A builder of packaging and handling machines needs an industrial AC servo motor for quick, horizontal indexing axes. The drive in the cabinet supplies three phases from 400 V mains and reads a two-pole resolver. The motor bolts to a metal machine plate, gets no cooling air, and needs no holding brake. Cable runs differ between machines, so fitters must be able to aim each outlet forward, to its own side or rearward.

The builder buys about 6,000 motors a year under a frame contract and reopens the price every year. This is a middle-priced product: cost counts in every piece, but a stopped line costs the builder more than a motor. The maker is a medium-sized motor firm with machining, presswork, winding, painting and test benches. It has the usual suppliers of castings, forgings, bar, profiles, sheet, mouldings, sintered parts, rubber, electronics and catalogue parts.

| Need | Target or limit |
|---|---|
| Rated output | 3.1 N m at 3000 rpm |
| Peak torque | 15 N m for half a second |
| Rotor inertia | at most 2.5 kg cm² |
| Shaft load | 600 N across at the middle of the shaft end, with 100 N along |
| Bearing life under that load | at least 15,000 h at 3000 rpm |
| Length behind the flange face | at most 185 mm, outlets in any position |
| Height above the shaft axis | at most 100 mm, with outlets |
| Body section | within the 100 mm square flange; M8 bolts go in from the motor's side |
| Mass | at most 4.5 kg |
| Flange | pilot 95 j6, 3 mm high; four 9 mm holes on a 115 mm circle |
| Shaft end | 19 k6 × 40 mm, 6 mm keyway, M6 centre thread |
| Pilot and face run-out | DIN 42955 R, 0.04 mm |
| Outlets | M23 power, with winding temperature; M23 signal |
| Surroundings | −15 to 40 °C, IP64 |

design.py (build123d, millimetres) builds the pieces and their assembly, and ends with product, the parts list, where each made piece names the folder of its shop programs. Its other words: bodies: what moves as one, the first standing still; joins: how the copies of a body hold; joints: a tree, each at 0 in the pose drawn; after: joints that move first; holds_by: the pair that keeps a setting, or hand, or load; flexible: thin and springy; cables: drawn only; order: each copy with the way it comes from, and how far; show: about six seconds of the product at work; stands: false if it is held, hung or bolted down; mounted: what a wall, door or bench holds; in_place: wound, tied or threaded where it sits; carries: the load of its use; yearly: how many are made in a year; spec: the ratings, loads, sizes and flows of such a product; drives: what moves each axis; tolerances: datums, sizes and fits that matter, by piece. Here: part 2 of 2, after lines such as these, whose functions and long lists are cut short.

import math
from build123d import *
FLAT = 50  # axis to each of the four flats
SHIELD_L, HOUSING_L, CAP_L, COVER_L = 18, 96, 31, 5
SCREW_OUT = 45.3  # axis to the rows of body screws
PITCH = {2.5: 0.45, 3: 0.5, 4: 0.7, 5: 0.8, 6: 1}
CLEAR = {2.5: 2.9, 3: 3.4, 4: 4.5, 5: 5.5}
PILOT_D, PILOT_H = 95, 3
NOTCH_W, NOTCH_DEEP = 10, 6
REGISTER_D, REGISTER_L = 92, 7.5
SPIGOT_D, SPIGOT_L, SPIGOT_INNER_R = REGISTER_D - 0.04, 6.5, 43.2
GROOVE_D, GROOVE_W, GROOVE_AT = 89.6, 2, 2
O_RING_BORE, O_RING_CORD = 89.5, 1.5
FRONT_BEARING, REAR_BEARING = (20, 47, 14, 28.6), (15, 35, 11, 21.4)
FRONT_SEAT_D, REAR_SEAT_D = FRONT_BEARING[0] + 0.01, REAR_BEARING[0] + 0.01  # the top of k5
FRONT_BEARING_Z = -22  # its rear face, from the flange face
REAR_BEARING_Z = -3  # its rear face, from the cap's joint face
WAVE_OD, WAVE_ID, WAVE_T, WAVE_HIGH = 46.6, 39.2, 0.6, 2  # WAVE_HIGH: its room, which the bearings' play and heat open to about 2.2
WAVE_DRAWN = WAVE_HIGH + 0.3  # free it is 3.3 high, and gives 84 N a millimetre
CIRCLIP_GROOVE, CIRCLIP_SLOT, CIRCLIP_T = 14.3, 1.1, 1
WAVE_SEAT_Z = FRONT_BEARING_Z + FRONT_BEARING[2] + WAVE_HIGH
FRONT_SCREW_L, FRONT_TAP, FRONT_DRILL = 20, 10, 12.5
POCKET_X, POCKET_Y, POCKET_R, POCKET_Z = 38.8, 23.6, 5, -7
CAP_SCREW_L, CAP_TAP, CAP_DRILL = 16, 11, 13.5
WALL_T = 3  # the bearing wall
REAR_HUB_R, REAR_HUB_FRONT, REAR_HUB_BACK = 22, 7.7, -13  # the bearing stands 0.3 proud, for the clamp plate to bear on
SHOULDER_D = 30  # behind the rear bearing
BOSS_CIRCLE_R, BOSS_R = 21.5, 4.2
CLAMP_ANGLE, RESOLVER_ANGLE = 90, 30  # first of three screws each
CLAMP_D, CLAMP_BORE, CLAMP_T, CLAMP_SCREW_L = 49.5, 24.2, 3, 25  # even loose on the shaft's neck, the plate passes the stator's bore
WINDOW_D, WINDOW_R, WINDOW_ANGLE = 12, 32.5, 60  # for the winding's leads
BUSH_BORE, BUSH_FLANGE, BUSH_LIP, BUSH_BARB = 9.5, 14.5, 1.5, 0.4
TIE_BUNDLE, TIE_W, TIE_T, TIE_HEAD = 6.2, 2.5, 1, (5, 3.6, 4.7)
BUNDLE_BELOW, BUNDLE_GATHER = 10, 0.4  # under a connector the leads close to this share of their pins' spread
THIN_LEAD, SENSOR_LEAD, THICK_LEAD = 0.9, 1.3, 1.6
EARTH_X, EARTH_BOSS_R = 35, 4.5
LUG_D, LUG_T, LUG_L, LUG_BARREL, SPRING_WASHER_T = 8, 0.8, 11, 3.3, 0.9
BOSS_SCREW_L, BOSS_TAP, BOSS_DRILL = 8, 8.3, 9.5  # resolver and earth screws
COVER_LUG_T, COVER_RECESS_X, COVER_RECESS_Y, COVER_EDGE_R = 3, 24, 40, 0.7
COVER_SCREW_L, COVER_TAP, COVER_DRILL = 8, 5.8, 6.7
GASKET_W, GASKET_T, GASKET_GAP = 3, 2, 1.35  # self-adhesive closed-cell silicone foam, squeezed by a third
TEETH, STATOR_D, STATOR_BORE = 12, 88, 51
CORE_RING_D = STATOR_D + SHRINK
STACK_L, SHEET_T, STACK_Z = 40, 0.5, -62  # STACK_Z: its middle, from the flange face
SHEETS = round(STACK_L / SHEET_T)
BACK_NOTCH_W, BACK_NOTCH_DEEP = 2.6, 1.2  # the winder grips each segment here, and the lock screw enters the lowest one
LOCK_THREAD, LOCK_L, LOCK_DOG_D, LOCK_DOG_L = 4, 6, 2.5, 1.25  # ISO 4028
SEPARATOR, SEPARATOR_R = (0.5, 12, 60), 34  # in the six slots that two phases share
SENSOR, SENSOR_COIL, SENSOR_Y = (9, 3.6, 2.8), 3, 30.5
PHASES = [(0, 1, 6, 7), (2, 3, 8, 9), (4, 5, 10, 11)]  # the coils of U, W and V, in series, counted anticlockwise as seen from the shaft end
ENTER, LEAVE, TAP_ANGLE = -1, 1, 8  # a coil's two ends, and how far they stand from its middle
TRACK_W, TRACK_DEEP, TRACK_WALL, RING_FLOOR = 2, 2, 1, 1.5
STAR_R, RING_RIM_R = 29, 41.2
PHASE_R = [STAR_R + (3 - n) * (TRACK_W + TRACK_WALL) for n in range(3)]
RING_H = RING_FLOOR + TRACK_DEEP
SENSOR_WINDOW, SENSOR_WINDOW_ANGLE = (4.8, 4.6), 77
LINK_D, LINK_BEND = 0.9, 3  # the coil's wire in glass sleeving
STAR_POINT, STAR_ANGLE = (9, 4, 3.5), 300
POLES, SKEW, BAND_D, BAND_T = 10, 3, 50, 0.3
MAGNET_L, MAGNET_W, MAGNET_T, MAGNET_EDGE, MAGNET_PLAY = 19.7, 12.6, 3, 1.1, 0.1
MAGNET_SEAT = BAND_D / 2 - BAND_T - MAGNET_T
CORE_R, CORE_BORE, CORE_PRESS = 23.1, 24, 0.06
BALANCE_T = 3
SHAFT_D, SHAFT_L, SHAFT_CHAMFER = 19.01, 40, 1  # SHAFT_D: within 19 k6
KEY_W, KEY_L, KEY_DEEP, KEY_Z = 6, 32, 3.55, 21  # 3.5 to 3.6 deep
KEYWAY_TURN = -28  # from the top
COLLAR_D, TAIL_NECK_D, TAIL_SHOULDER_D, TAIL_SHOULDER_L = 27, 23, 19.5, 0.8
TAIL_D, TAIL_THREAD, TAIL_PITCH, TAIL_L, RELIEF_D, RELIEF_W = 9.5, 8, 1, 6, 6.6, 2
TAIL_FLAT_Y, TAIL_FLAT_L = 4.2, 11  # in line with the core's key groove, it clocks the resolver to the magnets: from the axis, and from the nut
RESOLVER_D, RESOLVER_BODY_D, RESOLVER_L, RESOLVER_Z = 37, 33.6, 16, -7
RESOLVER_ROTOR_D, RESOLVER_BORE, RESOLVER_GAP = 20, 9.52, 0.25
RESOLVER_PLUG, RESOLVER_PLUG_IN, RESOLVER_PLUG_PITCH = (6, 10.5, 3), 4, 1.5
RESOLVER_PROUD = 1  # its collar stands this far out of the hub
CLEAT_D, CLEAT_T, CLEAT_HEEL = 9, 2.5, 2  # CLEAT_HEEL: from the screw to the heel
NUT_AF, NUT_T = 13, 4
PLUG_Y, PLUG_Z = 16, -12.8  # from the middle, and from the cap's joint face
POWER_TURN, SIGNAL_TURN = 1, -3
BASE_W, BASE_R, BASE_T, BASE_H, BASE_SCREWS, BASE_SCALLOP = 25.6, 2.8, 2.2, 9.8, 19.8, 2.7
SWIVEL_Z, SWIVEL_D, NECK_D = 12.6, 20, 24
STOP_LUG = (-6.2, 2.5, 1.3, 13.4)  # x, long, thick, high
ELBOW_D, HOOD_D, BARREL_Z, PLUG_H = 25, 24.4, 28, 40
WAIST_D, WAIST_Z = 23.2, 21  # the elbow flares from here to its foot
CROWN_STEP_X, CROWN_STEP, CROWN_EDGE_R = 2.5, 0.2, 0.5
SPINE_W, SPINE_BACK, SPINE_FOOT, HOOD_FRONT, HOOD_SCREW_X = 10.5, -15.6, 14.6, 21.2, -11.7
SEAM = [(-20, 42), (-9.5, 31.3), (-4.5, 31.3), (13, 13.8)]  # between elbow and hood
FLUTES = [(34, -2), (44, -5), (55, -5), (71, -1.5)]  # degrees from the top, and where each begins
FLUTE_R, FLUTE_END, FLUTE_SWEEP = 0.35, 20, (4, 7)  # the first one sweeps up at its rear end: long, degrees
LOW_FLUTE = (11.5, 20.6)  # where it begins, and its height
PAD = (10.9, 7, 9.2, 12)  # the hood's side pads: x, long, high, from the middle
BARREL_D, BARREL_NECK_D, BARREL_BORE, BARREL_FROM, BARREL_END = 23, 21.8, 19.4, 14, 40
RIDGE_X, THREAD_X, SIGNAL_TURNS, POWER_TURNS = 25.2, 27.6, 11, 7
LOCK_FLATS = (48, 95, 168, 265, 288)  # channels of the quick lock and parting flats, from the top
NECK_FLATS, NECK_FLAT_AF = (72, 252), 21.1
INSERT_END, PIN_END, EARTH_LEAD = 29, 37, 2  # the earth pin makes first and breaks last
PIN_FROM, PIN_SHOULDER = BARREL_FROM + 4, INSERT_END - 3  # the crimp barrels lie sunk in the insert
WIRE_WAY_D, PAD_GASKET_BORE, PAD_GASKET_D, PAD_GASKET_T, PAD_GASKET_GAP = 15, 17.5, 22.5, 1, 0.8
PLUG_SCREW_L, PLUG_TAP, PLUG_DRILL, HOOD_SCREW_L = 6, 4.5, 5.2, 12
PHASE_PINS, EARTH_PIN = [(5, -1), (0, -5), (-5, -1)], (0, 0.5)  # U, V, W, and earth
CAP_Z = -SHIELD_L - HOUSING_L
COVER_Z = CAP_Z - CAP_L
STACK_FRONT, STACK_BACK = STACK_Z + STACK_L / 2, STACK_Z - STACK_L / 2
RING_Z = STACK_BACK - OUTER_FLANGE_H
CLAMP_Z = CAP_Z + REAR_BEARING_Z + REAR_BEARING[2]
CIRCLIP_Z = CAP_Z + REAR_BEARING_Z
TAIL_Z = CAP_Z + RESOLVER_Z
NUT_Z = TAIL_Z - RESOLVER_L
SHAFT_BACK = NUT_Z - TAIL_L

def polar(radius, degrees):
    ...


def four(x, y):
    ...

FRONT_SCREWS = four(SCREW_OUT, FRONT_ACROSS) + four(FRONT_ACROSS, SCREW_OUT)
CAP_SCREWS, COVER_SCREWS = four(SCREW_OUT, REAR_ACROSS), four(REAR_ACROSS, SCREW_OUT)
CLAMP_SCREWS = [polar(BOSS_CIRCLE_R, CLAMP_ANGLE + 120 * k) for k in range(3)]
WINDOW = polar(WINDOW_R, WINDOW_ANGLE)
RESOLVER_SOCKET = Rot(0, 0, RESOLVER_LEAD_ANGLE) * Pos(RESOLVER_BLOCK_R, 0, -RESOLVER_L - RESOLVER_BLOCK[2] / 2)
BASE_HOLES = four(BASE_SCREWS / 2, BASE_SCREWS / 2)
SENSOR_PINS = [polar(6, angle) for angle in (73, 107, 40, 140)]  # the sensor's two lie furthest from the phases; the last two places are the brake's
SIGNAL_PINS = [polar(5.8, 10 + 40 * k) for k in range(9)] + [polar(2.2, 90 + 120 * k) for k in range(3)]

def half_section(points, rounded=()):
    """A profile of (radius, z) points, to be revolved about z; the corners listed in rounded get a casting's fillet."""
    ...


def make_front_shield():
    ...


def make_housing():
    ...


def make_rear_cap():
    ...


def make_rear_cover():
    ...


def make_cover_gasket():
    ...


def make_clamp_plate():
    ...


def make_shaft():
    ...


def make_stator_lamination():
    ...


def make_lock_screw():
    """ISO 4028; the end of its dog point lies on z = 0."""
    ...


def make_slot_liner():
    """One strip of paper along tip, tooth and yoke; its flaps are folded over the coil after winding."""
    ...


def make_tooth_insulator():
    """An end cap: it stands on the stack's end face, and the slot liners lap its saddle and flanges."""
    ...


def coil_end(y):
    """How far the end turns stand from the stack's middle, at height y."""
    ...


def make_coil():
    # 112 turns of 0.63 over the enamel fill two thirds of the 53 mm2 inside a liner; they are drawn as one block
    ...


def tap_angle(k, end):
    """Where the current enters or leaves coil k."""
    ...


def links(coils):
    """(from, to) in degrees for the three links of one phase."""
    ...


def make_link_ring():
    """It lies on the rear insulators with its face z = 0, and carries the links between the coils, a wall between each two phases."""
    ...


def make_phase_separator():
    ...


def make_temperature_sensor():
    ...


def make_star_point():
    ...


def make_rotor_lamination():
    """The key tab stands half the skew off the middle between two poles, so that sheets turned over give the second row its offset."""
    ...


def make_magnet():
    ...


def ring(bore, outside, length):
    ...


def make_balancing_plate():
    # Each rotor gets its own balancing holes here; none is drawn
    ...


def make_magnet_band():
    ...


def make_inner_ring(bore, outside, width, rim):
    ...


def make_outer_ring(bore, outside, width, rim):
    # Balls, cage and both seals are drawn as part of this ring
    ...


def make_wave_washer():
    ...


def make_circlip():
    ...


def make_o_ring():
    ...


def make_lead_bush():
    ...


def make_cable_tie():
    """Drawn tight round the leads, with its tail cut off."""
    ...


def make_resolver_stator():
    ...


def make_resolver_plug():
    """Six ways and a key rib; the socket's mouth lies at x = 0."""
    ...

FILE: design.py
def make_resolver_rotor():
    with BuildPart() as rotor:
        add(ring(RESOLVER_BORE, RESOLVER_ROTOR_D, RESOLVER_L))
        with Locations((0, TAIL_FLAT_Y + (RESOLVER_BORE - TAIL_D) / 2, 0)):  # the flat in its bore
            Box(RESOLVER_BORE, 2, TAIL_FLAT_L - 1, align=(Align.CENTER, Align.MIN, Align.MIN))
        with Locations((0, 0, RESOLVER_L / 2 - 1)):  # between the windings and the rotary transformer
            add(ring(RESOLVER_ROTOR_D - 4, RESOLVER_ROTOR_D, 2), mode=Mode.SUBTRACT)
    return rotor.part


def make_resolver_nut():
    corner = NUT_AF / math.sqrt(3)
    with BuildPart() as nut:
        with BuildSketch():
            RegularPolygon(corner, 6)
        extrude(amount=NUT_T)
        revolve(half_section([(TAIL_THREAD / 2, 0), (NUT_AF / 2 - 0.1, 0), (corner + 0.1, 0.8), (corner + 0.1, NUT_T - 0.8), (NUT_AF / 2 - 0.1, NUT_T), (TAIL_THREAD / 2, NUT_T)]),
                Axis.Z, mode=Mode.INTERSECT)
    return nut.part


def make_servo_clamp():
    """A bridge: its heel stands on the hub, its toe on the resolver's collar."""
    with BuildPart() as clamp:
        add(ring(3.2, CLEAT_D, CLEAT_T + RESOLVER_PROUD))
        with Locations((CLEAT_HEEL, 0, 0)):
            Box(CLEAT_D, CLEAT_D, RESOLVER_PROUD, align=(Align.MAX, Align.CENTER, Align.MIN), mode=Mode.SUBTRACT)
    return clamp.part


def make_spring_washer():
    """DIN 127 B M4, pressed flat."""
    with BuildPart() as washer:
        add(ring(4.1, 7.6, SPRING_WASHER_T))
        Box(LUG_D, 0.4, 2 * SPRING_WASHER_T, align=(Align.MIN, Align.CENTER, Align.CENTER), mode=Mode.SUBTRACT)
    return washer.part


def make_earth_lug():
    with BuildPart() as lug:
        with BuildSketch():
            Circle(LUG_D / 2)
            Rectangle(LUG_L - 4, LUG_BARREL - 0.5, align=(Align.MIN, Align.CENTER))
            Circle(4.3 / 2, mode=Mode.SUBTRACT)
        extrude(amount=LUG_T)
        with Locations(Pos(LUG_L, 0, LUG_BARREL / 2) * Rot(0, -90, 0)):
            add(ring(LUG_BARREL - 2 * LUG_T + 0.1, LUG_BARREL, 4.8))
    return lug.part


def six_sides(key):
    with BuildSketch() as socket:
        RegularPolygon(key / 2, 6, major_radius=False)
    return socket.sketch


def six_lobes(across):
    """ISO 10664."""
    with BuildSketch() as socket:
        Circle(across / 2)
        with PolarLocations(0.55 * across, 6):
            Circle(0.19 * across, mode=Mode.SUBTRACT)
    return socket.sketch


def screw(d, length, head_d, head_h, socket, round_off):
    """A screw with a cylindrical head and a socket; the head bears on z = 0."""
    with BuildPart() as part:
        Cylinder(head_d / 2, head_h, align=(Align.CENTER, Align.CENTER, Align.MIN))
        fillet(part.edges().sort_by(Axis.Z)[-1], round_off)
        Cylinder(d / 2, length, align=(Align.CENTER, Align.CENTER, Align.MAX))
        chamfer(part.edges().sort_by(Axis.Z)[0], 0.12 * d)
        extrude(Pos(0, 0, head_h) * socket, amount=-0.55 * head_h, mode=Mode.SUBTRACT)
    return part.part


def make_cap_screw(d, length):
    """ISO 4762."""
    head_d, key = {3: (5.5, 2.5), 4: (7, 3), 5: (8.5, 4)}[d]
    return screw(d, length, head_d, d, six_sides(key), 0.1 * d)


def make_connector_screw():
    """ISO 14580 M2.5, socket T8."""
    return screw(2.5, PLUG_SCREW_L, 4.5, 1.85, six_lobes(2.4), 1)


def make_hood_screw():
    """The connector's own countersunk screw, M2.5, socket T10; the top of its head lies on z = 0."""
    with BuildPart() as part:
        revolve(half_section([(0, 0), (2.8, 0), (1.25, -1.55), (1.25, 0.3 - HOOD_SCREW_L), (0.95, -HOOD_SCREW_L), (0, -HOOD_SCREW_L)]), Axis.Z)
        extrude(six_lobes(2.8), amount=-1, mode=Mode.SUBTRACT)
    return part.part


def make_connector_base():
    low = (Align.CENTER, Align.CENTER, Align.MIN)
    with BuildPart() as base:
        with BuildSketch():
            RectangleRounded(BASE_W, BASE_W, BASE_R)
        extrude(amount=BASE_H)
        Cylinder(NECK_D / 2, SWIVEL_Z - 0.2, align=low)
        x, long, thick, high = STOP_LUG
        with Locations((x, (thick - BASE_W) / 2, 0)):
            Box(long, thick, high, align=low)
        with BuildSketch(Plane.XY.offset(BASE_T)):  # scallops for the screw heads
            with Locations(*four(BASE_SCREWS / 2 + BASE_SCALLOP, BASE_SCREWS / 2 + BASE_SCALLOP)):
                RectangleRounded(4 * BASE_SCALLOP, 4 * BASE_SCALLOP, BASE_SCALLOP)
        extrude(amount=SWIVEL_Z, mode=Mode.SUBTRACT)
        with Locations(*BASE_HOLES):
            Hole(CLEAR[2.5] / 2)
        r = SWIVEL_D / 2
        revolve(half_section([(0, 0), (PAD_GASKET_D / 2 + 0.2, 0), (PAD_GASKET_D / 2 + 0.2, PAD_GASKET_GAP), (WIRE_WAY_D / 2, PAD_GASKET_GAP), (WIRE_WAY_D / 2, 3),
                              (r + 0.6, 3), (r + 0.6, 5), (r, 5), (r, SWIVEL_Z), (0, SWIVEL_Z)]), Axis.Z, mode=Mode.SUBTRACT)
    return base.part


def make_connector_gasket():
    return ring(PAD_GASKET_BORE, PAD_GASKET_D, PAD_GASKET_T)


def seam_side(gap=0.0):
    """All that lies on the hood's side of the seam."""
    with BuildPart() as side:
        with BuildSketch(Plane.XZ):
            Polygon(*[(x + gap, z) for x, z in SEAM], (FLAT, SEAM[-1][1]), (FLAT, FLAT), (SEAM[0][0], FLAT), align=None)
        extrude(amount=ELBOW_D, both=True)
    return side.part


def wire_way():
    """The passage up the elbow and along the hood."""
    with BuildPart() as way:
        Cylinder(WIRE_WAY_D / 2, BARREL_Z, align=(Align.CENTER, Align.CENTER, Align.MIN))
        with Locations((0, 0, BARREL_Z)):
            Sphere(WIRE_WAY_D / 2 + 1.5, rotation=(0, 90, 0))
        with BuildSketch(Plane.YZ):
            with Locations((0, BARREL_Z)):
                Circle(WIRE_WAY_D / 2 + 1)
        extrude(amount=HOOD_FRONT)
    return way.part


def make_connector_elbow():
    r = SWIVEL_D / 2 - 0.04
    with BuildPart() as elbow:
        revolve(half_section([(0, 3.05), (r + 0.6, 3.05), (r + 0.6, 4.95), (r, 4.95), (r, SWIVEL_Z), (ELBOW_D / 2, SWIVEL_Z), (ELBOW_D / 2, SWIVEL_Z + 1),
                              (WAIST_D / 2, WAIST_Z), (WAIST_D / 2, PLUG_H), (0, PLUG_H)]), Axis.Z)
        with BuildSketch(Plane.XY.offset(SPINE_FOOT)) as spine:
            Rectangle(-SPINE_BACK, SPINE_W + 2, align=(Align.MAX, Align.CENTER))
            chamfer(spine.vertices().group_by(Axis.X)[0], 3.6)
        extrude(amount=PLUG_H - SPINE_FOOT)
        add(seam_side(), mode=Mode.SUBTRACT)
        add(wire_way(), mode=Mode.SUBTRACT)
        with Locations((HOOD_SCREW_X, 0, PLUG_H)):
            Hole(2.5 / 2, 14)
    return elbow.part


def flute(side, angle, start, swept):
    """A groove along the hood, so many degrees from its top."""
    def on_hood(x, degrees):
        high, across = polar(HOOD_D / 2, side * degrees)
        return x, across, BARREL_Z + high

    long, rise = FLUTE_SWEEP
    with BuildPart() as groove:
        with BuildLine() as path:
            Line(on_hood(FLUTE_END, angle), on_hood(start, angle))
            if swept:
                TangentArc(on_hood(start, angle), on_hood(start - long, angle - rise), tangent=(-1, 0, 0))
        with BuildSketch(Plane(on_hood(FLUTE_END, angle), z_dir=(1, 0, 0))):
            Circle(FLUTE_R)
        sweep(path=path.line)
    return groove.part


def make_connector_hood():
    r, nose = HOOD_D / 2, HOOD_SCREW_X - SPINE_BACK
    with BuildPart() as hood:
        with BuildSketch(Plane.YZ.offset(SPINE_BACK)):  # round above, fuller below
            with Locations((0, BARREL_Z)):
                Circle(r)
                with Locations((0, -r / 2)):
                    RectangleRounded(HOOD_D - 2.4, r - 0.4, 5)
        extrude(amount=HOOD_FRONT - SPINE_BACK)
        with BuildSketch():  # it narrows to the screw
            Circle(ELBOW_D / 2)
            Rectangle(HOOD_FRONT, ELBOW_D, align=(Align.MIN, Align.CENTER))
            Polygon((-8.5, 9.1), (SPINE_BACK + 1.5, nose - 0.5), (SPINE_BACK + 1.5, 0.5 - nose), (-8.5, -9.1), align=None)
        extrude(amount=PLUG_H, mode=Mode.INTERSECT)
        with BuildSketch(Plane.XY.offset(BARREL_Z)) as crown:
            with Locations(((HOOD_FRONT + SPINE_BACK) / 2, 0)):
                Rectangle(HOOD_FRONT - SPINE_BACK, SPINE_W)
            fillet(crown.vertices().group_by(Axis.X)[0], SPINE_W / 2 - 0.5)
        rib = extrude(amount=PLUG_H - BARREL_Z, mode=Mode.PRIVATE)
        with BuildPart() as top:
            add(rib)
            fillet(top.faces().sort_by(Axis.Z)[-1].edges(), CROWN_EDGE_R)
        with Locations((CROWN_STEP_X, 0, PLUG_H - CROWN_STEP)):
            Box(FLAT, FLAT, 1, align=(Align.MAX, Align.CENTER, Align.MIN), mode=Mode.SUBTRACT)
        for side in (1, -1):
            add([flute(side, angle, start, n == 0) for n, (angle, start) in enumerate(FLUTES)], mode=Mode.SUBTRACT)
            with BuildSketch(Plane.YZ.offset(LOW_FLUTE[0])):
                with Locations((side * (r - 1.4), LOW_FLUTE[1])):
                    Circle(FLUTE_R)
            extrude(amount=FLUTE_END - LOW_FLUTE[0], mode=Mode.SUBTRACT)
        x, long, high, y = PAD
        for side in (1, -1):
            with BuildSketch(Plane.XZ.offset(side * y)):
                with Locations((x, BARREL_Z - 2.5)):
                    RectangleRounded(long, high, 1.5)
            extrude(amount=-side * 2)
            with BuildSketch(Plane.XZ.offset(side * y)):
                with Locations((x, BARREL_Z - 2.5)):
                    RectangleRounded(long, high + 2, 1.5)
            extrude(amount=side * 2, mode=Mode.SUBTRACT)
        add(seam_side(), mode=Mode.INTERSECT)
        add(wire_way(), mode=Mode.SUBTRACT)
        with BuildSketch(Plane.YZ.offset(BARREL_FROM)):
            with Locations((0, BARREL_Z)):
                Circle(BARREL_NECK_D / 2)
        extrude(amount=HOOD_FRONT, mode=Mode.SUBTRACT)
        with Locations((HOOD_SCREW_X, 0, PLUG_H - CROWN_STEP)):
            CounterSinkHole(CLEAR[2.5] / 2, 3, counter_sink_angle=90)
    return hood.part


def barrel(turns):
    """The M23 x 1 barrel along z, with that many turns of thread; +y is up."""
    r, neck, bore = BARREL_D / 2, BARREL_NECK_D / 2, BARREL_BORE / 2
    thread = [point for k in range(turns) for point in ((r, THREAD_X + k + 0.1), (r - 0.55, THREAD_X + k + 0.5), (r, THREAD_X + k + 0.9))]
    nose = [(r, THREAD_X + turns + 0.1), (neck, THREAD_X + turns + 0.6), (neck, BARREL_END - 0.3), (neck - 0.3, BARREL_END)]  # under the nut's 21.92 bore
    with BuildPart() as part:
        revolve(half_section([(bore, BARREL_FROM), (neck, BARREL_FROM), (neck, RIDGE_X), (r, RIDGE_X), (r, RIDGE_X + 1), (neck, RIDGE_X + 1), (neck, THREAD_X - 0.6), (r, THREAD_X - 0.1),
                              *thread, *nose, (bore + 0.3, BARREL_END), (bore, BARREL_END - 0.3)]), Axis.Z)
        with Locations(*[Rot(0, 0, angle) * Pos(0, neck + 0.02, RIDGE_X - 0.2) for angle in LOCK_FLATS]):
            Box(BARREL_D, 2, BARREL_END, align=(Align.CENTER, Align.MIN, Align.MIN), mode=Mode.SUBTRACT)
        with Locations(*[Rot(0, 0, angle) * Pos(0, NECK_FLAT_AF / 2, HOOD_FRONT) for angle in NECK_FLATS]):
            Box(BARREL_D, 2, RIDGE_X - HOOD_FRONT, align=(Align.CENTER, Align.MIN, Align.MIN), mode=Mode.SUBTRACT)
    return part.part


def make_power_barrel():
    return barrel(POWER_TURNS)


def make_signal_barrel():
    return barrel(SIGNAL_TURNS)


def insert(cavities):
    """The contact carrier, with a stepped cavity for each (place, pin diameter) and a key."""
    with BuildPart() as part:
        with BuildSketch(Plane.XY.offset(BARREL_FROM)):
            Circle(BARREL_BORE / 2)
        extrude(amount=INSERT_END - BARREL_FROM)
        for place, d in cavities:
            with Locations(Pos(*place, BARREL_FROM) * Rot(180, 0, 0)):
                CounterBoreHole(d / 2, d / 2 + 0.4, PIN_SHOULDER - BARREL_FROM)
        with Locations((0, BARREL_BORE / 2 - 0.8, INSERT_END)):
            Box(2, 1.4, PIN_END - INSERT_END, align=(Align.CENTER, Align.CENTER, Align.MIN))
    return part.part


def make_power_insert():
    return insert([(place, 2) for place in (*PHASE_PINS, EARTH_PIN)] + [(place, 1) for place in SENSOR_PINS])


def make_signal_insert():
    return insert([(place, 1) for place in SIGNAL_PINS])


def make_pin(d, tip=PIN_END):
    """A crimp contact."""
    with BuildPart() as pin:
        revolve(half_section([(0, PIN_FROM), (d / 2 + 0.4, PIN_FROM), (d / 2 + 0.4, PIN_SHOULDER), (d / 2, PIN_SHOULDER), (d / 2, tip - d / 2), (d / 5, tip), (0, tip)]), Axis.Z)
    return pin.part


# Placing
MOTOR = Location(Plane((0, 0, FLAT), x_dir=(0, 1, 0), z_dir=(1, 0, 0)))
ROTOR = MOTOR * Rot(0, 0, KEYWAY_TURN)
CAP = MOTOR * Pos(0, 0, CAP_Z)
REARWARD = Rot(180, 0, 0)
POWER_BASE, SIGNAL_BASE = (Pos(CAP_Z + PLUG_Z, side * PLUG_Y, 2 * FLAT) for side in (1, -1))
POWER, SIGNAL = POWER_BASE * Rot(0, 0, POWER_TURN), SIGNAL_BASE * Rot(0, 0, SIGNAL_TURN)
BARREL = Location(Plane((0, 0, BARREL_Z), x_dir=(0, 1, 0), z_dir=(1, 0, 0)))
EARTH = CAP * Pos(EARTH_X, 0, REAR_HUB_BACK) * Rot(0, 0, 90) * REARWARD
CLEATS = [CAP * Rot(0, 0, RESOLVER_ANGLE + 120 * k) * Pos(BOSS_CIRCLE_R, 0, REAR_HUB_BACK) * REARWARD for k in range(3)]
LOCK = MOTOR * Pos(0, BACK_NOTCH_DEEP - CORE_RING_D / 2, STACK_Z) * Rot(90, 0, 0)
STAR = MOTOR * Rot(0, 0, STAR_ANGLE - 90) * Pos(0, STAR_R, RING_Z - RING_H) * REARWARD
SOCKET = MOTOR * Pos(0, 0, TAIL_Z) * RESOLVER_SOCKET


def tooth(k):
    """The middle of tooth k; tooth 2 lies before the window."""
    return MOTOR * Pos(0, 0, STACK_Z) * Rot(0, 0, 360 / TEETH * k - 90)


def on_coil(k):
    """On the slope of coil k's rear end turns."""
    return tooth(k) * Pos(0, SENSOR_Y, -coil_end(SENSOR_Y)) * Rot(180 - 180 / TEETH, 0, 0)


def row(k):
    """The middle of rotor row k; row 0 is the front one, and row 1 is turned over."""
    return ROTOR * Pos(0, 0, STACK_Z) * Rot(0, 180 * k, 0) * Pos(0, 0, STACK_L / 4)


def pole(n):
    """Magnet seat n; those of row 1 count from the far side, the other way round."""
    return row(n // POLES) * Rot(0, 0, SKEW / 2 + 360 / POLES * n)


# North and south take turns round the rotor, and like lies behind like: seat 15 at -1.5 degrees behind seat 0 at 1.5
NORTH, SOUTH = ([n for n in range(2 * POLES) if (n + n // POLES) % 2 == odd] for odd in (0, 1))


if __name__ == "__main__":
    stator_lamination, rotor_lamination = make_stator_lamination(), make_rotor_lamination()
    insulator, coil, magnet, balancing_plate = make_tooth_insulator(), make_coil(), make_magnet(), make_balancing_plate()
    liner, separator = make_slot_liner(), make_phase_separator()
    front_screw, cap_screw, clamp_screw = make_cap_screw(4, FRONT_SCREW_L), make_cap_screw(5, CAP_SCREW_L), make_cap_screw(3, CLAMP_SCREW_L)
    cover_screw, resolver_screw, plug_screw = make_cap_screw(3, COVER_SCREW_L), make_cap_screw(3, BOSS_SCREW_L), make_connector_screw()
    base, elbow, hood, hood_screw, pad_gasket = make_connector_base(), make_connector_elbow(), make_connector_hood(), make_hood_screw(), make_connector_gasket()
    o_ring, cleat, tie, power_pin, signal_pin = make_o_ring(), make_servo_clamp(), make_cable_tie(), make_pin(2), make_pin(1)
    groove = GROOVE_AT + GROOVE_W / 2
    assembly = Compound(children=[
        MOTOR * Pos(0, 0, -SHIELD_L) * make_housing(),  # Housing-1
        MOTOR * make_front_shield(),  # Front shield-1
        CAP * make_rear_cap(),  # Rear cap-1
        MOTOR * Pos(0, 0, COVER_Z) * make_rear_cover(),  # Rear cover-1
        MOTOR * Pos(0, 0, COVER_Z - GASKET_GAP) * make_cover_gasket(),  # Cover gasket-1
        *[MOTOR * Pos(0, 0, z) * o_ring for z in (-SHIELD_L - groove, CAP_Z + groove)],  # Body O-ring
        *[MOTOR * Pos(x, y, -NOTCH_DEEP) * front_screw for x, y in FRONT_SCREWS],  # Front screw
        *[CAP * Pos(x, y, POCKET_Z) * REARWARD * cap_screw for x, y in CAP_SCREWS],  # Cap screw
        *[MOTOR * Pos(x, y, COVER_Z - COVER_LUG_T) * REARWARD * cover_screw for x, y in COVER_SCREWS],  # Cover screw
        *[tooth(k) * Pos(0, 0, n * SHEET_T - STACK_L / 2) * stator_lamination for k in range(TEETH) for n in range(SHEETS)],  # Stator lamination
        *[tooth(k) * Rot(0, end, 0) * Pos(0, 0, STACK_L / 2) * insulator for k in range(TEETH) for end in (0, 180)],  # Tooth insulator
        *[tooth(k) * Rot(0, side, 0) * liner for k in range(TEETH) for side in (0, 180)],  # Slot liner
        *[tooth(k) * coil for k in range(TEETH)],  # Stator coil
        *[tooth(k) * Rot(0, 0, 180 / TEETH) * Pos(0, SEPARATOR_R) * separator for k in range(1, TEETH, 2)],  # Phase separator
        on_coil(SENSOR_COIL) * make_temperature_sensor(),  # Temperature sensor-1
        MOTOR * Pos(0, 0, RING_Z) * make_link_ring(),  # Link ring-1
        STAR * make_star_point(),  # Star point-1
        LOCK * make_lock_screw(),  # Stator screw, thread lock-1
        ROTOR * make_shaft(),  # Shaft-1
        *[row(k) * Pos(0, 0, n * SHEET_T - STACK_L / 4) * rotor_lamination for k in (0, 1) for n in sorted(range(SHEETS // 2), reverse=k == 0)],  # Rotor lamination
        *[pole(n) * Pos(MAGNET_SEAT, 0, 0) * magnet for n in NORTH],  # Rotor magnet north
        *[pole(n) * Pos(MAGNET_SEAT, 0, 0) * magnet for n in SOUTH],  # Rotor magnet south
        *[ROTOR * Pos(0, 0, z) * balancing_plate for z in (STACK_FRONT, STACK_BACK - BALANCE_T)],  # Balancing plate
        ROTOR * Pos(0, 0, STACK_BACK - BALANCE_T) * make_magnet_band(),  # Magnet band-1
        ROTOR * Pos(0, 0, FRONT_BEARING_Z) * make_inner_ring(*FRONT_BEARING),  # Front bearing inner ring-1
        MOTOR * Pos(0, 0, FRONT_BEARING_Z) * make_outer_ring(*FRONT_BEARING),  # Front bearing outer ring-1
        MOTOR * Pos(0, 0, WAVE_SEAT_Z - (WAVE_HIGH + WAVE_DRAWN) / 2) * make_wave_washer(),  # Wave washer-1
        ROTOR * Pos(0, 0, CIRCLIP_Z) * make_inner_ring(*REAR_BEARING),  # Rear bearing inner ring-1
        MOTOR * Pos(0, 0, CIRCLIP_Z) * make_outer_ring(*REAR_BEARING),  # Rear bearing outer ring-1
        ROTOR * Pos(0, 0, CIRCLIP_Z - CIRCLIP_T) * make_circlip(),  # Circlip-1
        MOTOR * Pos(0, 0, CLAMP_Z) * make_clamp_plate(),  # Clamp plate-1
        *[CAP * Pos(x, y, REAR_HUB_BACK) * REARWARD * clamp_screw for x, y in CLAMP_SCREWS],  # Clamp screw, thread lock
        MOTOR * Pos(0, 0, TAIL_Z) * make_resolver_stator(),  # Resolver stator-1
        ROTOR * Pos(0, 0, NUT_Z) * make_resolver_rotor(),  # Resolver rotor-1
        SOCKET * make_resolver_plug(),  # Resolver plug-1
        ROTOR * Pos(0, 0, NUT_Z - NUT_T) * make_resolver_nut(),  # Resolver nut, thread lock-1
        *[place * cleat for place in CLEATS],  # Servo clamp
        *[place * Pos(0, 0, CLEAT_T + RESOLVER_PROUD) * resolver_screw for place in CLEATS],  # Resolver screw, thread lock
        CAP * Pos(*WINDOW) * make_lead_bush(),  # Lead bush-1
        *[place * tie for place in (CAP * Pos(*WINDOW, BUSH_LIP + TIE_HEAD[2] / 2), POWER_BASE * Pos(0, 0, -BUNDLE_BELOW))],  # Cable tie
        EARTH * make_earth_lug(),  # Earth lug-1
        EARTH * Pos(0, 0, LUG_T) * make_spring_washer(),  # Earth washer-1
        EARTH * Pos(0, 0, LUG_T + SPRING_WASHER_T) * make_cap_screw(4, BOSS_SCREW_L),  # Earth screw-1
        *[place * Pos(0, 0, (PAD_GASKET_GAP - PAD_GASKET_T) / 2) * pad_gasket for place in (POWER_BASE, SIGNAL_BASE)],  # Connector gasket
        *[place * base for place in (POWER_BASE, SIGNAL_BASE)],  # Connector base
        *[place * Pos(x, y, BASE_T) * plug_screw for place in (POWER_BASE, SIGNAL_BASE) for x, y in BASE_HOLES],  # Connector screw
        *[place * elbow for place in (POWER, SIGNAL)],  # Connector elbow
        *[place * hood for place in (POWER, SIGNAL)],  # Connector hood

        *[place * Pos(HOOD_SCREW_X, 0, PLUG_H - CROWN_STEP - 0.2) * hood_screw for place in (POWER, SIGNAL)],  # Hood screw
        POWER * BARREL * make_power_barrel(),  # Power barrel-1
        SIGNAL * BARREL * make_signal_barrel(),  # Signal barrel-1
        POWER * BARREL * make_power_insert(),  # Power insert-1
        SIGNAL * BARREL * make_signal_insert(),  # Signal insert-1
        *[POWER * BARREL * Pos(*place) * power_pin for place in PHASE_PINS],  # Power pin
        POWER * BARREL * Pos(*EARTH_PIN) * make_pin(2, PIN_END + EARTH_LEAD),  # Earth pin-1
        *[POWER * BARREL * Pos(*place) * signal_pin for place in SENSOR_PINS[:2]],  # Signal pin
        *[SIGNAL * BARREL * Pos(*place) * signal_pin for place in SIGNAL_PINS[:6]],  # Signal pin
    ])


def copies(piece, count, first=1):
    return [f"{piece}-{n}" for n in range(first, first + count)]


def point(place, x, y, z):
    return [round(v, 2) for v in (place * Pos(x, y, z)).position]


def stop(body, place, at, way):
    """A point of a cable and its direction there, both given in the coordinates of place."""
    return [body, point(place, *at), [round(v, 3) for v in (place * Pos(*way)).position - place.position]]


def round_stator(angle, radius, z, way):
    """A cable's point behind the winding; way is (outward, round, along)."""
    return stop("frame", MOTOR * Rot(0, 0, angle), (radius, 0, z), way)


def cable(d, colour, *through):
    return {"d": d, "finish": colour, "through": list(through)}


LINK_Z, LEAD_Z = RING_Z - RING_FLOOR - TRACK_DEEP / 3, RING_Z - RING_H - 2.5  # in the ring's grooves, and behind it


def coil_tap(angle, radius, way):
    return round_stator(angle, radius, STACK_Z - coil_end(radius * math.cos(math.radians(TAP_ANGLE))), (0, 0, way))


def in_groove(start, end, radius, last=LINK_BEND):
    """Points of a wire in the link ring between two angles; it bends in over LINK_BEND, and out over last."""
    way = 1 if end > start else -1
    start, end = start + way * math.degrees(LINK_BEND / radius), end - way * math.degrees(last / radius)
    count = math.ceil(abs(end - start) / 20)
    return [round_stator(start + (end - start) * n / count, radius, LINK_Z, (0, way, 0)) for n in range(count + 1)]


def coil_links(phase):
    """Two pairs of neighbours, the long link that lies beside theirs in the groove, and the way to the star point."""
    lanes = [PHASE_R[phase] + side * LINK_D / 2 for side in (1, -1, 1)]
    wires = [[coil_tap(start, r, -1), *in_groove(start, end, r), coil_tap(end, r, 1)] for (start, end), r in zip(links(PHASES[phase]), lanes)]
    start, lane = tap_angle(PHASES[phase][-1], LEAVE), (-1, 1, 0)[phase] * LINK_D / 2
    side = 1 if start > STAR_ANGLE else -1
    wires.append([coil_tap(start, STAR_R + lane, -1), *in_groove(start, STAR_ANGLE, STAR_R + lane, STAR_POINT[0] / 2 + 2.5 * LINK_BEND),
                  stop("frame", STAR, (-side * STAR_POINT[0] / 2, -lane, STAR_POINT[2] / 2), (side, 0, 0))])
    return [cable(LINK_D, "copper", *wire) for wire in wires]


def phase_lead(phase, pin, colour, over, place):
    """Up through the link ring, over these angles behind it, and through its place in the window to pin U, V or W."""
    start = tap_angle(PHASES[phase][0], ENTER)
    way = 1 if start < WINDOW_ANGLE else -1
    return cable(THICK_LEAD, colour, coil_tap(start, STAR_R, -1), round_stator(start, STAR_R, RING_Z - RING_FLOOR, (0, 0, -1)),
                 *[round_stator(angle, STAR_R + 1, LEAD_Z - 1, (0, way, 0)) for angle in over], *through_window(*place), *to_power(PHASE_PINS["UVW".index(pin)]))


def sensor_lead(n, colour):
    sensor, across = on_coil(SENSOR_COIL), (n - 0.5) * SENSOR_LEAD
    return cable(SENSOR_LEAD, colour, stop("frame", sensor, (SENSOR[0] / 2 - 1.5, across, SENSOR[2] / 2), (1, 0, 0)),
                 round_stator(SENSOR_WINDOW_ANGLE, (STAR_R + PHASE_R[-1]) / 2 - across, RING_Z - RING_H + 1, (0, 0, -1)),
                 *through_window(-1.8 + 0.2 * n, 1 - 1.5 * n), *to_power(SENSOR_PINS[n]))


def to_pin(body, swivel, base, pin):
    """From its place in the bundle, up the swivel's axis and round the elbow to a pin's crimp barrel."""
    y, z = pin
    return [stop("frame", base, (-BUNDLE_GATHER * z, BUNDLE_GATHER * y, -BUNDLE_BELOW), (0, 0, 1)), stop(body, swivel, (-z, y, BARREL_Z + z - 7), (0, 0, 1)),
            stop(body, swivel, (7 - z, y, BARREL_Z + z), (1, 0, 0)), stop(body, swivel, (PIN_FROM + 0.5, y, BARREL_Z + z), (1, 0, 0))]


def through_window(x, y):
    return [stop("frame", CAP, (WINDOW[0] + x, WINDOW[1] + y, z), (0, 0, -1)) for z in (BUSH_LIP + TIE_HEAD[2] - 1, -WALL_T - 2)]


def to_power(pin):
    return to_pin("power elbow", POWER, POWER_BASE, pin)


def resolver_lead(n):
    across, back = (n - 2.5) * RESOLVER_PLUG_PITCH, RESOLVER_PLUG[0] - RESOLVER_PLUG_IN
    return [stop("frame", SOCKET, (back, across, 0), (1, 0, 0)), stop("frame", SOCKET, (back + 6, across, 1), (1, 0, 0.3)),
            *to_pin("signal elbow", SIGNAL, SIGNAL_BASE, SIGNAL_PINS[n])]


def segment_steps(k):
    return [*[{"put": [sheet], "from": [1, 0, 0], "travel": 10} for sheet in copies("Stator lamination", SHEETS, k * SHEETS + 1)],
            put(f"Tooth insulator-{2 * k + 1}", FRONT, 10), put(f"Tooth insulator-{2 * k + 2}", BACK, 10),
            put(f"Slot liner-{2 * k + 1}", heading(tooth(k)), 10), put(f"Slot liner-{2 * k + 2}", heading(tooth(k), -1), 10),
            {"put": [f"Stator coil-{k + 1}"], "in_place": "wound"}]


def put(names, way, travel):
    return {"put": names if isinstance(names, list) else [names], "from": way, "travel": travel}


def heading(place, x=1, y=0, z=0):
    return stop("", place, (0, 0, 0), (x, y, z))[2]


FRONT, BACK, UP, DOWN = [1, 0, 0], [-1, 0, 0], [0, 0, 1], [0, 0, -1]
STATOR_SHEETS, ROTOR_SHEETS = copies("Stator lamination", TEETH * SHEETS), copies("Rotor lamination", SHEETS)
MIDDLE_SHEETS = STATOR_SHEETS[SHEETS // 2::SHEETS]
MAGNETS = copies("Rotor magnet north", POLES) + copies("Rotor magnet south", POLES)
POWER_CONTACTS, SIGNAL_CONTACTS = [*copies("Power pin", 3), "Earth pin-1", *copies("Signal pin", 2)], copies("Signal pin", 6, 3)
SWIVEL_UNIT = "M23 angled rotatable receptacle, flange base with elbow, 25.6 square, friction swivel"
BLACK = "#29292c paint"
SEALED = "two contact seals, C3, greased for life to 150 C"
FRONT_BEARING_UNIT = {"bought": f"deep groove ball bearing 6204-2RS, 20 x 47 x 14, {SEALED}", "material": "bearing steel 100Cr6", "finish": "bright steel"}
REAR_BEARING_UNIT = {"bought": f"deep groove ball bearing 6202-2RS, 15 x 35 x 11, {SEALED}", "material": "bearing steel 100Cr6", "finish": "bright steel"}
RESOLVER_UNIT = "frameless brushless resolver size 15, 2 poles, 7 V 10 kHz, ratio 0.5, 10 arcmin, bore with a flat, 6-way socket"
LOAF = f"sintered NdFeB loaf magnet N38UH {MAGNET_L} x {MAGNET_W} x {MAGNET_T}, nickel plated"
SHAFT_BAND = [-0.008, 0.005]  # about the drawn 19.01: ISO 286 k6 of 19, +0.002 to +0.015
PILOT_BAND = [-0.009, 0.013]  # ISO 286 j6
SEAT_BAND = [-0.035, 0]  # ISO 286 M7
KEYWAY_Y = SHAFT_D / 2 - KEY_DEEP / 2


def held(at, size, position=None, ra=1.6):
    return {"at": list(at), "size": size, "ra": ra, **({"position": position} if position else {})}


def placed(at, within):
    return {"at": list(at), "place": within}


def male(d, length):
    return [{"male": True, "d": d, "pitch": PITCH[d], "from": [0, 0, 0], "to": [0, 0, -length]}]


product = {
    "name": "Industrial AC servo motor, 400 V, 3000 rpm, 3.1 N m, with resolver",
    "yearly": 6000,
    "pieces": {
        "Housing": {"folder": "housing", "material": "aluminium 6063-T6", "finish": BLACK},
        "Front shield": {"folder": "front_shield", "material": "aluminium A380", "finish": BLACK},
        "Rear cap": {"folder": "rear_cap", "material": "aluminium A380", "finish": BLACK},
        "Rear cover": {"folder": "rear_cover", "material": "aluminium A380", "finish": BLACK},
        "Cover gasket": {"folder": "cover_gasket", "material": "foam", "finish": "black rubber"},  # self-adhesive closed-cell silicone foam
        "Shaft": {"folder": "shaft", "material": "steel C45", "finish": "bright steel",
                  "threads": [{"male": True, "d": TAIL_THREAD, "pitch": TAIL_PITCH, "from": [0, 0, NUT_Z], "to": [0, 0, SHAFT_BACK]}]},
        "Stator lamination": {"folder": "stator_lamination", "material": "electrical steel M400-50A", "finish": "grey steel"},
        "Tooth insulator": {"folder": "tooth_insulator", "material": "PPS-GF40", "finish": "#e6e0cc plastic"},
        "Link ring": {"folder": "link_ring", "material": "PPS-GF40", "finish": "#e6e0cc plastic"},
        "Rotor lamination": {"folder": "rotor_lamination", "material": "electrical steel M400-50A", "finish": "grey steel"},
        "Balancing plate": {"folder": "balancing_plate", "material": "stainless steel 304", "finish": "stainless steel"},
        "Clamp plate": {"folder": "clamp_plate", "material": "steel DC01", "finish": "zinc steel"},
        "Stator coil": {"bought": "enamelled copper winding wire 0.56 mm, grade 2, class 180, 13.5 m for 112 turns", "material": "copper", "finish": "copper", "grams": 31},
        "Slot liner": {"bought": "aramid slot insulation paper 0.25 x 46 from the roll, class H, 8 kV, 30 long, creased", "material": "aramid paper", "finish": "#efe8cf plastic",
                       "grams": 0.3, "flexible": True},
        "Phase separator": {"bought": "aramid insulating paper 0.5 x 12 from the roll, class H, 60 long", "material": "aramid paper", "finish": "#efe8cf plastic", "grams": 0.3},
        "Temperature sensor": {"bought": "KTY83-110 silicon temperature sensor for windings, in two PTFE sleeves, with two double-insulated leads, reinforced insulation 4 kV",
                               "material": "glass", "finish": "white plastic", "grams": 0.2},
        "Star point": {"bought": "parallel crimp splice 1.5 mm2 in glass sleeving", "material": "copper", "finish": "#d9c58a plastic", "grams": 0.6},
        "Rotor magnet north": {"bought": f"{LOAF}, magnetised with north on the curved face", "material": "neodymium", "finish": "nickel", "grams": 4.4},
        "Rotor magnet south": {"bought": f"{LOAF}, magnetised with south on the curved face, marked", "material": "neodymium", "finish": "nickel", "grams": 4.4},
        "Magnet band": {"bought": "glass banding tape 0.1 mm with epoxy, three layers", "material": "glass fibre epoxy", "finish": "#c9b36a plastic", "grams": 4},
        "Front bearing inner ring": {**FRONT_BEARING_UNIT, "grams": 31}, "Front bearing outer ring": {**FRONT_BEARING_UNIT, "grams": 76},
        "Rear bearing inner ring": {**REAR_BEARING_UNIT, "grams": 13}, "Rear bearing outer ring": {**REAR_BEARING_UNIT, "grams": 32},
        "Wave washer": {"bought": "wave spring washer for bearing 6204, 46.6 x 39.2 x 0.6, free height 3.3, 90 N at 2.2", "material": "spring steel", "finish": "bright steel", "grams": 2.3, "flexible": True},
        "Circlip": {"bought": "shaft circlip DIN 471 15 x 1, groove 14.3 x 1.1", "material": "spring steel", "finish": "blackened spring steel", "grams": 0.7},
        "Body O-ring": {"bought": f"ORING {O_RING_BORE}x{O_RING_CORD}", "material": "rubber NBR", "finish": "black rubber"},
        "Lead bush": {"bought": "snap bushing (grommet) for a 12 mm hole, bore 9.5, 3 mm panel", "material": "PA6", "finish": "black plastic", "grams": 0.3, "flexible": True},
        "Cable tie": {"bought": "cable tie 2.5 x 100, heat-stabilised nylon, 80 N", "material": "PA66", "finish": "natural white nylon", "grams": 0.1, "flexible": True},
        "Resolver stator": {"bought": RESOLVER_UNIT, "material": "stainless steel", "finish": "stainless steel", "grams": 55},
        "Resolver rotor": {"bought": RESOLVER_UNIT, "material": "stainless steel", "finish": "stainless steel", "grams": 22},
        "Resolver plug": {"bought": "keyed crimp plug, 6 ways, 1.5 mm pitch, 50 V 1 A, with friction lock", "material": "PA66", "finish": "natural white nylon", "grams": 0.3},
        "Resolver nut, thread lock": {"bought": "ISO4035 M8x1"},
        "Servo clamp": {"bought": "servo mount clamp (synchro cleat) for M3, 9 x 3.5 with a 1 mm step", "material": "stainless steel", "finish": "stainless steel", "grams": 1.2},
        "Earth washer": {"bought": "spring lock washer M4, DIN 127 B, 4.1 x 7.6 x 0.9", "material": "spring steel", "finish": "zinc steel", "grams": 0.2},
        "Earth lug": {"bought": "crimp ring terminal DIN 46234 M4, 0.5-1 mm2", "material": "copper, tinned", "finish": "tin", "grams": 0.6},
        "Front screw": {"bought": f"ISO4762 M4x{FRONT_SCREW_L}", "finish": BLACK},
        "Cap screw": {"bought": f"ISO4762 M5x{CAP_SCREW_L}", "finish": BLACK},
        "Clamp screw, thread lock": {"bought": f"ISO4762 M3x{CLAMP_SCREW_L}"},
        "Resolver screw, thread lock": {"bought": f"ISO4762 M3x{BOSS_SCREW_L}"},
        "Stator screw, thread lock": {"bought": f"set screw with dog point ISO 4028 M{LOCK_THREAD}x{LOCK_L}", "material": "steel", "finish": BLACK, "grams": 0.4,
                                      "threads": [{"male": True, "d": LOCK_THREAD, "pitch": PITCH[LOCK_THREAD], "from": [0, 0, LOCK_L], "to": [0, 0, LOCK_DOG_L]}]},
        "Cover screw": {"bought": f"ISO4762 M3x{COVER_SCREW_L}", "finish": BLACK},
        "Earth screw": {"bought": f"ISO4762 M4x{BOSS_SCREW_L}", "finish": "zinc steel"},
        "Connector screw": {"bought": "cheese head screw ISO 14580 M2.5x6", "material": "steel", "finish": BLACK, "grams": 0.4, "threads": male(2.5, PLUG_SCREW_L)},
        "Hood screw": {"bought": f"countersunk six-lobe screw M2.5x{HOOD_SCREW_L} of the M23 receptacle", "material": "steel", "finish": BLACK, "grams": 0.5, "threads": male(2.5, HOOD_SCREW_L)},
        "Connector gasket": {"bought": "flat gasket for an M23 flange base, 17.5 x 22.5 x 1", "material": "rubber FKM", "finish": "black rubber", "grams": 0.3},
        "Connector base": {"bought": SWIVEL_UNIT, "material": "zinc", "finish": BLACK, "grams": 19},
        "Connector elbow": {"bought": SWIVEL_UNIT, "material": "zinc", "finish": BLACK, "grams": 36,
                            "threads": [{"male": False, "d": 2.5, "pitch": PITCH[2.5], "from": [HOOD_SCREW_X, 0, PLUG_H - 7], "to": [HOOD_SCREW_X, 0, PLUG_H - 14]}]},
        "Connector hood": {"bought": "M23 angled rotatable receptacle, hood", "material": "zinc", "finish": BLACK, "grams": 33},
        "Power barrel": {"bought": "M23 x 1 quick-lock barrel of a power receptacle", "material": "zinc", "finish": "#d8d2b4 plated steel", "grams": 15},
        "Signal barrel": {"bought": "M23 x 1 quick-lock barrel of a signal receptacle", "material": "zinc", "finish": "#d8d2b4 plated steel", "grams": 15},
        "Power insert": {"bought": "M23 power insert, 8 ways, 630 V 30 A", "material": "PA6-GF30 V0", "finish": "#d9701e plastic", "grams": 5},
        "Signal insert": {"bought": "M23 signal insert, 12 ways, 160 V 7 A", "material": "PA6-GF30 V0", "finish": "#3c7a46 plastic", "grams": 5},
        "Power pin": {"bought": "crimp pin contact 2 mm, 30 A, gold plated", "material": "brass", "finish": "gold", "grams": 0.7},
        "Earth pin": {"bought": "crimp pin contact 2 mm, leading, for protective earth, 30 A, gold plated", "material": "brass", "finish": "gold", "grams": 0.8},
        "Signal pin": {"bought": "crimp pin contact 1 mm, 7 A, gold plated", "material": "brass", "finish": "gold", "grams": 0.2},
    },
    "bodies": {
        "frame": ["Housing-1"],
        "rotor": ["Shaft-1", *ROTOR_SHEETS, *MAGNETS, *copies("Balancing plate", 2), "Magnet band-1", "Front bearing inner ring-1", "Rear bearing inner ring-1",
                  "Circlip-1", "Resolver rotor-1", "Resolver nut, thread lock-1"],
        "power elbow": ["Connector elbow-1", "Connector hood-1", "Hood screw-1", "Power barrel-1", "Power insert-1", *POWER_CONTACTS],
        "signal elbow": ["Connector elbow-2", "Connector hood-2", "Hood screw-2", "Signal barrel-1", "Signal insert-1", *SIGNAL_CONTACTS],
    },
    "joins": [
        *[[a, b, "glue"] for n, (a, b) in enumerate(zip(STATOR_SHEETS, STATOR_SHEETS[1:])) if (n + 1) % SHEETS],  # bonding varnish
        *[[a, b, "weld"] for a, b in zip(MIDDLE_SHEETS, MIDDLE_SHEETS[1:] + MIDDLE_SHEETS[:1])],
        *[[name, "Housing-1", "glue"] for name in STATOR_SHEETS[::SHEETS]],
        # Impregnating resin bonds the winding, its insulation and the link ring; it is not drawn
        *[[f"Tooth insulator-{2 * k + 1 + end}", STATOR_SHEETS[k * SHEETS + (1 - end) * (SHEETS - 1)], "glue"] for k in range(TEETH) for end in (0, 1)],
        *[[f"Stator coil-{k + 1}", f"{piece}-{2 * k + n}", "glue"] for k in range(TEETH) for piece in ("Tooth insulator", "Slot liner") for n in (1, 2)],
        *[[f"Phase separator-{n + 1}", f"Slot liner-{4 * n + 4}", "glue"] for n in range(TEETH // 2)],
        *[["Link ring-1", f"Tooth insulator-{2 * k + 2}", "glue"] for k in range(TEETH)],
        ["Temperature sensor-1", f"Stator coil-{SENSOR_COIL + 1}", "glue"], ["Star point-1", "Link ring-1", "glue"],
        *[[name, "Shaft-1", "press"] for name in (*ROTOR_SHEETS, *copies("Balancing plate", 2), "Front bearing inner ring-1", "Rear bearing inner ring-1")],
        *[[name, "Magnet band-1", "glue"] for name in MAGNETS],  # each is first glued to the forty sheets under it
        *[["Magnet band-1", name, "glue"] for name in copies("Balancing plate", 2)],
        ["Circlip-1", "Shaft-1", "snap"], ["Lead bush-1", "Rear cap-1", "snap"], ["Resolver plug-1", "Resolver stator-1", "press"],
        ["Cover gasket-1", "Rear cover-1", "glue"],  # by its adhesive back
        # Inside the bought connectors, barrels come fixed in their hoods, inserts click into barrels and pins into inserts
        ["Power barrel-1", "Connector hood-1", "press"], ["Signal barrel-1", "Connector hood-2", "press"],
        ["Power insert-1", "Power barrel-1", "press"], ["Signal insert-1", "Signal barrel-1", "press"],
        *[[name, "Power insert-1", "press"] for name in POWER_CONTACTS], *[[name, "Signal insert-1", "press"] for name in SIGNAL_CONTACTS],
    ],
    "joints": [
        {"name": "shaft", "type": "hinge", "on": "frame", "moves": "rotor", "at": [0, 0, FLAT], "axis": FRONT},
        # Alone each swivel turns about 300 degrees to a stop inside it; here it meets its neighbour first, even with that turned outward.
        {"name": "power swivel", "type": "hinge", "on": "frame", "moves": "power elbow", "at": point(POWER_BASE, 0, 0, SWIVEL_Z), "axis": UP, "range": [-34, 213],
         "after": {"signal swivel": -87}, "holds_by": ["Connector base-1", "Connector elbow-1"]},
        {"name": "signal swivel", "type": "hinge", "on": "frame", "moves": "signal elbow", "at": point(SIGNAL_BASE, 0, 0, SWIVEL_Z), "axis": UP, "range": [-211, 36],
         "after": {"power swivel": 89}, "holds_by": ["Connector base-2", "Connector elbow-2"]},
    ],
    "drives": [{"joint": "shaft", "by": ["Stator coil-1", "Rotor magnet north-1"], "rated": 3.1, "peak": 15, "speed": 18000, "brake": False}],
    # Supply: the outside drive gives three phases of up to 400 V, 1.9 A rated and 14.6 A peak, on the 30 A pins of the power connector and leads of 0.75 mm2.
    # Winding: U, V and W each run through four coils in series, two of them backward, to the star point. Earth: the leading pin to the lug in the cap.
    # Sense, IEC 60034-8: fed in the order U, V, W, the shaft turns clockwise as seen from its end, and the resolver counts up.
    # Temperature sensor: 2 mA from the drive, on two 1 mm pins of the power connector, 6 mm clear of the phases; sensor and leads have reinforced insulation.
    # Resolver: 7 V, 10 kHz, 50 mA from the drive; excitation, sine and cosine pairs from its plug to six pins of the signal connector.
    # There is no brake and no fan; torque cut-off and the stop circuit are the drive's.
    # Leads and links are crimped to the coils' wires under sleeving, and the resolver's leads are twisted in pairs; neither is drawn
    "cables": [
        *[link for phase in range(len(PHASES)) for link in coil_links(phase)],
        phase_lead(0, "U", "blue plastic", (4, 40), (1.6, -1.3)),
        phase_lead(1, "W", "black plastic", (), (0, -2.1)),
        phase_lead(2, "V", "brown plastic", (100, 82), (0.9, 1.9)),
        cable(THICK_LEAD, "#7ab648 plastic", stop("frame", EARTH, (LUG_L - 1, 0, LUG_BARREL / 2), (1, 0, 0)), stop("frame", CAP, (EARTH_X - 7, 21, PLUG_Z + 2), (-0.8, 0.6, 0)),
              *to_power(EARTH_PIN)),
        sensor_lead(0, "red plastic"), sensor_lead(1, "white plastic"),
        *[cable(THIN_LEAD, f"{colour} plastic", *resolver_lead(n)) for n, colour in enumerate(("red", "black", "yellow", "blue", "white", "grey"))],
    ],
    "order": [
        {"group": "stator", "steps": [
            *[{"group": f"segment {k + 1}", "steps": segment_steps(k)} for k in range(TEETH)],
            *[put(f"@segment {k + 1}", FRONT, 60) for k in range(TEETH)],
            # The welded ring is ground outside to CORE_RING_D +0.02/0; its sheets are drawn at the ground size
            put(copies("Phase separator", TEETH // 2), FRONT, 65),
            put("Temperature sensor-1", BACK, 15),
            put("Link ring-1", BACK, 15),
            put("Star point-1", BACK, 15)]},  # then it is flash tested at 1.8 kV, dipped in resin and baked
        {"group": "rotor", "steps": [
            {"put": ["Shaft-1"]},
            *[put(name, BACK, 110) for name in ("Balancing plate-1", *ROTOR_SHEETS, "Balancing plate-2")],
            *[put(name, heading(pole(n)), 10) for n, name in zip(NORTH + SOUTH, MAGNETS)],
            {"put": ["Magnet band-1"], "in_place": "wound"},
            put(["Front bearing inner ring-1", "Front bearing outer ring-1"], FRONT, 65)]},
        {"group": "cap", "steps": [  # the rear bearing is clamped here, in full view
            {"put": ["Rear cap-1"]},
            put(["Rear bearing inner ring-1", "Rear bearing outer ring-1"], FRONT, 15),
            put("Clamp plate-1", FRONT, 10),
            put(copies("Clamp screw, thread lock", 3), BACK, 45),
            put("Body O-ring-2", FRONT, 10),
            put("Lead bush-1", FRONT, 15)]},
        {"group": "shield", "steps": [{"put": ["Front shield-1"]}, put("Body O-ring-1", BACK, 10), put("Wave washer-1", BACK, 25)]},
        {"put": ["Housing-1"]},
        put("@stator", FRONT, 85),  # held by its bore and clocked by the notches, into the housing at 180 C
        put("Stator screw, thread lock-1", DOWN, 10),
        {"put": ["Cable tie-1"], "in_place": "tied"},
        put("@cap", BACK, 20),
        put(copies("Cap screw", 4), BACK, 45),
        put("@rotor", FRONT, 130),  # between centres; a sleeve behind the rear bearing's inner ring takes the force of the press
        put("Circlip-1", BACK, 30),
        put("@shield", FRONT, 70),
        put(copies("Front screw", 8), FRONT, 30),
        # Now pilot and flange face are finish-turned, the body revolving round the held shaft; the shield is drawn at its finished size
        put(["Resolver stator-1", "Resolver rotor-1"], BACK, 30),
        put("Resolver nut, thread lock-1", BACK, 12),
        put(copies("Servo clamp", 3), BACK, 22),
        # Phasing: 2 A of direct current from U to V holds the rotor, the resolver's stator is turned to the null of its sine, and these screws lock it.
        # The flat and the stator's screw leave only a few degrees to trim.
        put(copies("Resolver screw, thread lock", 3), BACK, 30),
        put("Earth lug-1", BACK, 22),
        put("Earth washer-1", BACK, 22),
        put("Earth screw-1", BACK, 30),
        {"put": ["Cable tie-2"], "in_place": "tied"},
        put(copies("Connector gasket", 2), UP, 10),
        # The connectors come assembled; their hoods are opened to lay the leads and put in the pins
        put(["Connector base-1", "Connector elbow-1"], UP, 10),
        put(["Connector base-2", "Connector elbow-2"], UP, 10),
        *[{"put": [f"Connector screw-{n + 1}"], "path": [[0, 0, PLUG_SCREW_L + 0.5], [math.copysign(1.5, x), math.copysign(1.5, y), 0], [0, 0, 40]]} for n, (x, y) in enumerate(2 * BASE_HOLES)],
        *[step for n, (kind, swivel, contacts) in enumerate((("Power", POWER, POWER_CONTACTS), ("Signal", SIGNAL, SIGNAL_CONTACTS)), 1) for step in (
            {"group": f"{kind} insert", "steps": [{"put": [f"{kind} insert-1"]}, put(contacts, heading(swivel, -1), 30)]},
            {"group": f"{kind} hood", "steps": [{"put": [f"Connector hood-{n}"]}, put(f"{kind} barrel-1", heading(swivel), 15), put(f"@{kind} insert", heading(swivel), 30)]},
            put(f"@{kind} hood", UP, 30), put(f"Hood screw-{n}", UP, 20))],
        {"put": ["Resolver plug-1"], "path": [[(RESOLVER_PLUG_IN + 1) * v for v in heading(SOCKET)], [-15, 0, 0]]},
        {"group": "cover", "steps": [{"put": ["Rear cover-1"]}, put("Cover gasket-1", FRONT, 10)]},
        put("@cover", BACK, 15),
        put(copies("Cover screw", 4), BACK, 15),
    ],
    "show": [
        {"move": {"signal swivel": -120, "power swivel": 120}, "seconds": 1.2},
        {"move": {"signal swivel": 0, "power swivel": 0}, "seconds": 1},
        {"move": {"shaft": 90}, "seconds": 0.5},
        {"move": {"shaft": -90}, "seconds": 0.7},
        {"move": {"shaft": 1440}, "seconds": 3, "steady": True},
    ],
    # The four lengths that set the wave washer's room hold it to 1.8 to 2.7, with the bearings' widths, play and heat: 125 to 50 N
    "tolerances": {
        "Shaft": {"general": "ISO 2768-mK", "datums": [[(TAIL_SHOULDER_D + REAR_SEAT_D) / 4, 0, CLAMP_Z], [FRONT_SEAT_D / 2, 0, FRONT_BEARING_Z / 2]], "features": [
            held((SHAFT_D / 2, 0, KEY_Z), SHAFT_BAND, 0.02, 0.8),
            held((FRONT_SEAT_D / 2, 0, FRONT_BEARING_Z / 2), "h5", 0.01, 0.4),
            held(((CORE_BORE + CORE_PRESS) / 2, 0, STACK_Z), "h6", 0.02, 0.8),
            held((REAR_SEAT_D / 2, 0, (CLAMP_Z + CIRCLIP_Z) / 2), "h5", 0.01, 0.4),
            held((TAIL_D / 2, 0, TAIL_Z - RESOLVER_L / 2), "h6", 0.02, 0.8),
            held((0, KEYWAY_Y, KEY_Z + KEY_L / 2), "JS9"),  # the keyway's width, about the middle of P9
            placed((0, SHAFT_D / 2 - KEY_DEEP, KEY_Z), 0.05),
            placed(((COLLAR_D + FRONT_SEAT_D) / 4, 0, FRONT_BEARING_Z), 0.05),
            placed(((SHAFT_D + FRONT_SEAT_D) / 4, 0, 0), 0.1)]},
        "Housing": {"general": "ISO 2768-mK", "datums": [[0, SCREW_OUT + 3, 0], [REGISTER_D / 2, 0, -REGISTER_L / 2]], "features": [
            held((REGISTER_D / 2, 0, -REGISTER_L / 2), "H7"),
            held((STATOR_D / 2, 0, STACK_Z + SHIELD_L), SEAT_BAND, 0.03),
            held((REGISTER_D / 2, 0, REGISTER_L / 2 - HOUSING_L), "H7", 0.04),
            placed((0, SCREW_OUT + 3, -HOUSING_L), 0.05)]},
        "Front shield": {"datums": [[0, SCREW_OUT + 3, -SHIELD_L], [SPIGOT_D / 2, 0, -SHIELD_L - GROOVE_AT / 2]], "features": [
            held((SPIGOT_D / 2, 0, -SHIELD_L - GROOVE_AT / 2), "js7"),
            held((FRONT_BEARING[1] / 2, 0, FRONT_BEARING_Z + FRONT_BEARING[2] / 2), "H7", 0.02, 0.8),
            held((PILOT_D / 2, 0, PILOT_H / 2), PILOT_BAND),  # it and the flange face get their last cut on the assembled motor, about the shaft's axis
            placed((WAVE_ID / 2, 0, WAVE_SEAT_Z), 0.05)]},
        "Rear cap": {"datums": [[0, SCREW_OUT + 3, 0], [SPIGOT_D / 2, 0, GROOVE_AT / 2]], "features": [
            held((SPIGOT_D / 2, 0, GROOVE_AT / 2), "js7"),
            held((REAR_BEARING[1] / 2, 0, REAR_BEARING_Z + REAR_BEARING[2] / 2), "H7", 0.02, 0.8),
            held((RESOLVER_D / 2, 0, (RESOLVER_Z + REAR_HUB_BACK) / 2), "H7", 0.05),
            placed(((SHOULDER_D + REAR_BEARING[1]) / 4, 0, REAR_BEARING_Z), 0.05)]},
        "Rotor lamination": {"features": [{"at": [CORE_BORE / 2, 0, SHEET_T / 2], "size": [-0.03, 0.03]}]},
    },
    "carries": [{"on": ["Shaft-1"], "newtons": 600}],
    "stands": False,
    "mounted": ["Front shield-1"],
    "spec": {"grams": 3900, "size": [191, 100, 140], "volts": 400, "watts": 1100, "ip": 64, "rpm": 3000, "celsius": [-15, 40],
             "mates": [["Front shield-1", "PCD 115"]], "loads": [{"joint": "shaft", "newton_metres": 15}]},
}
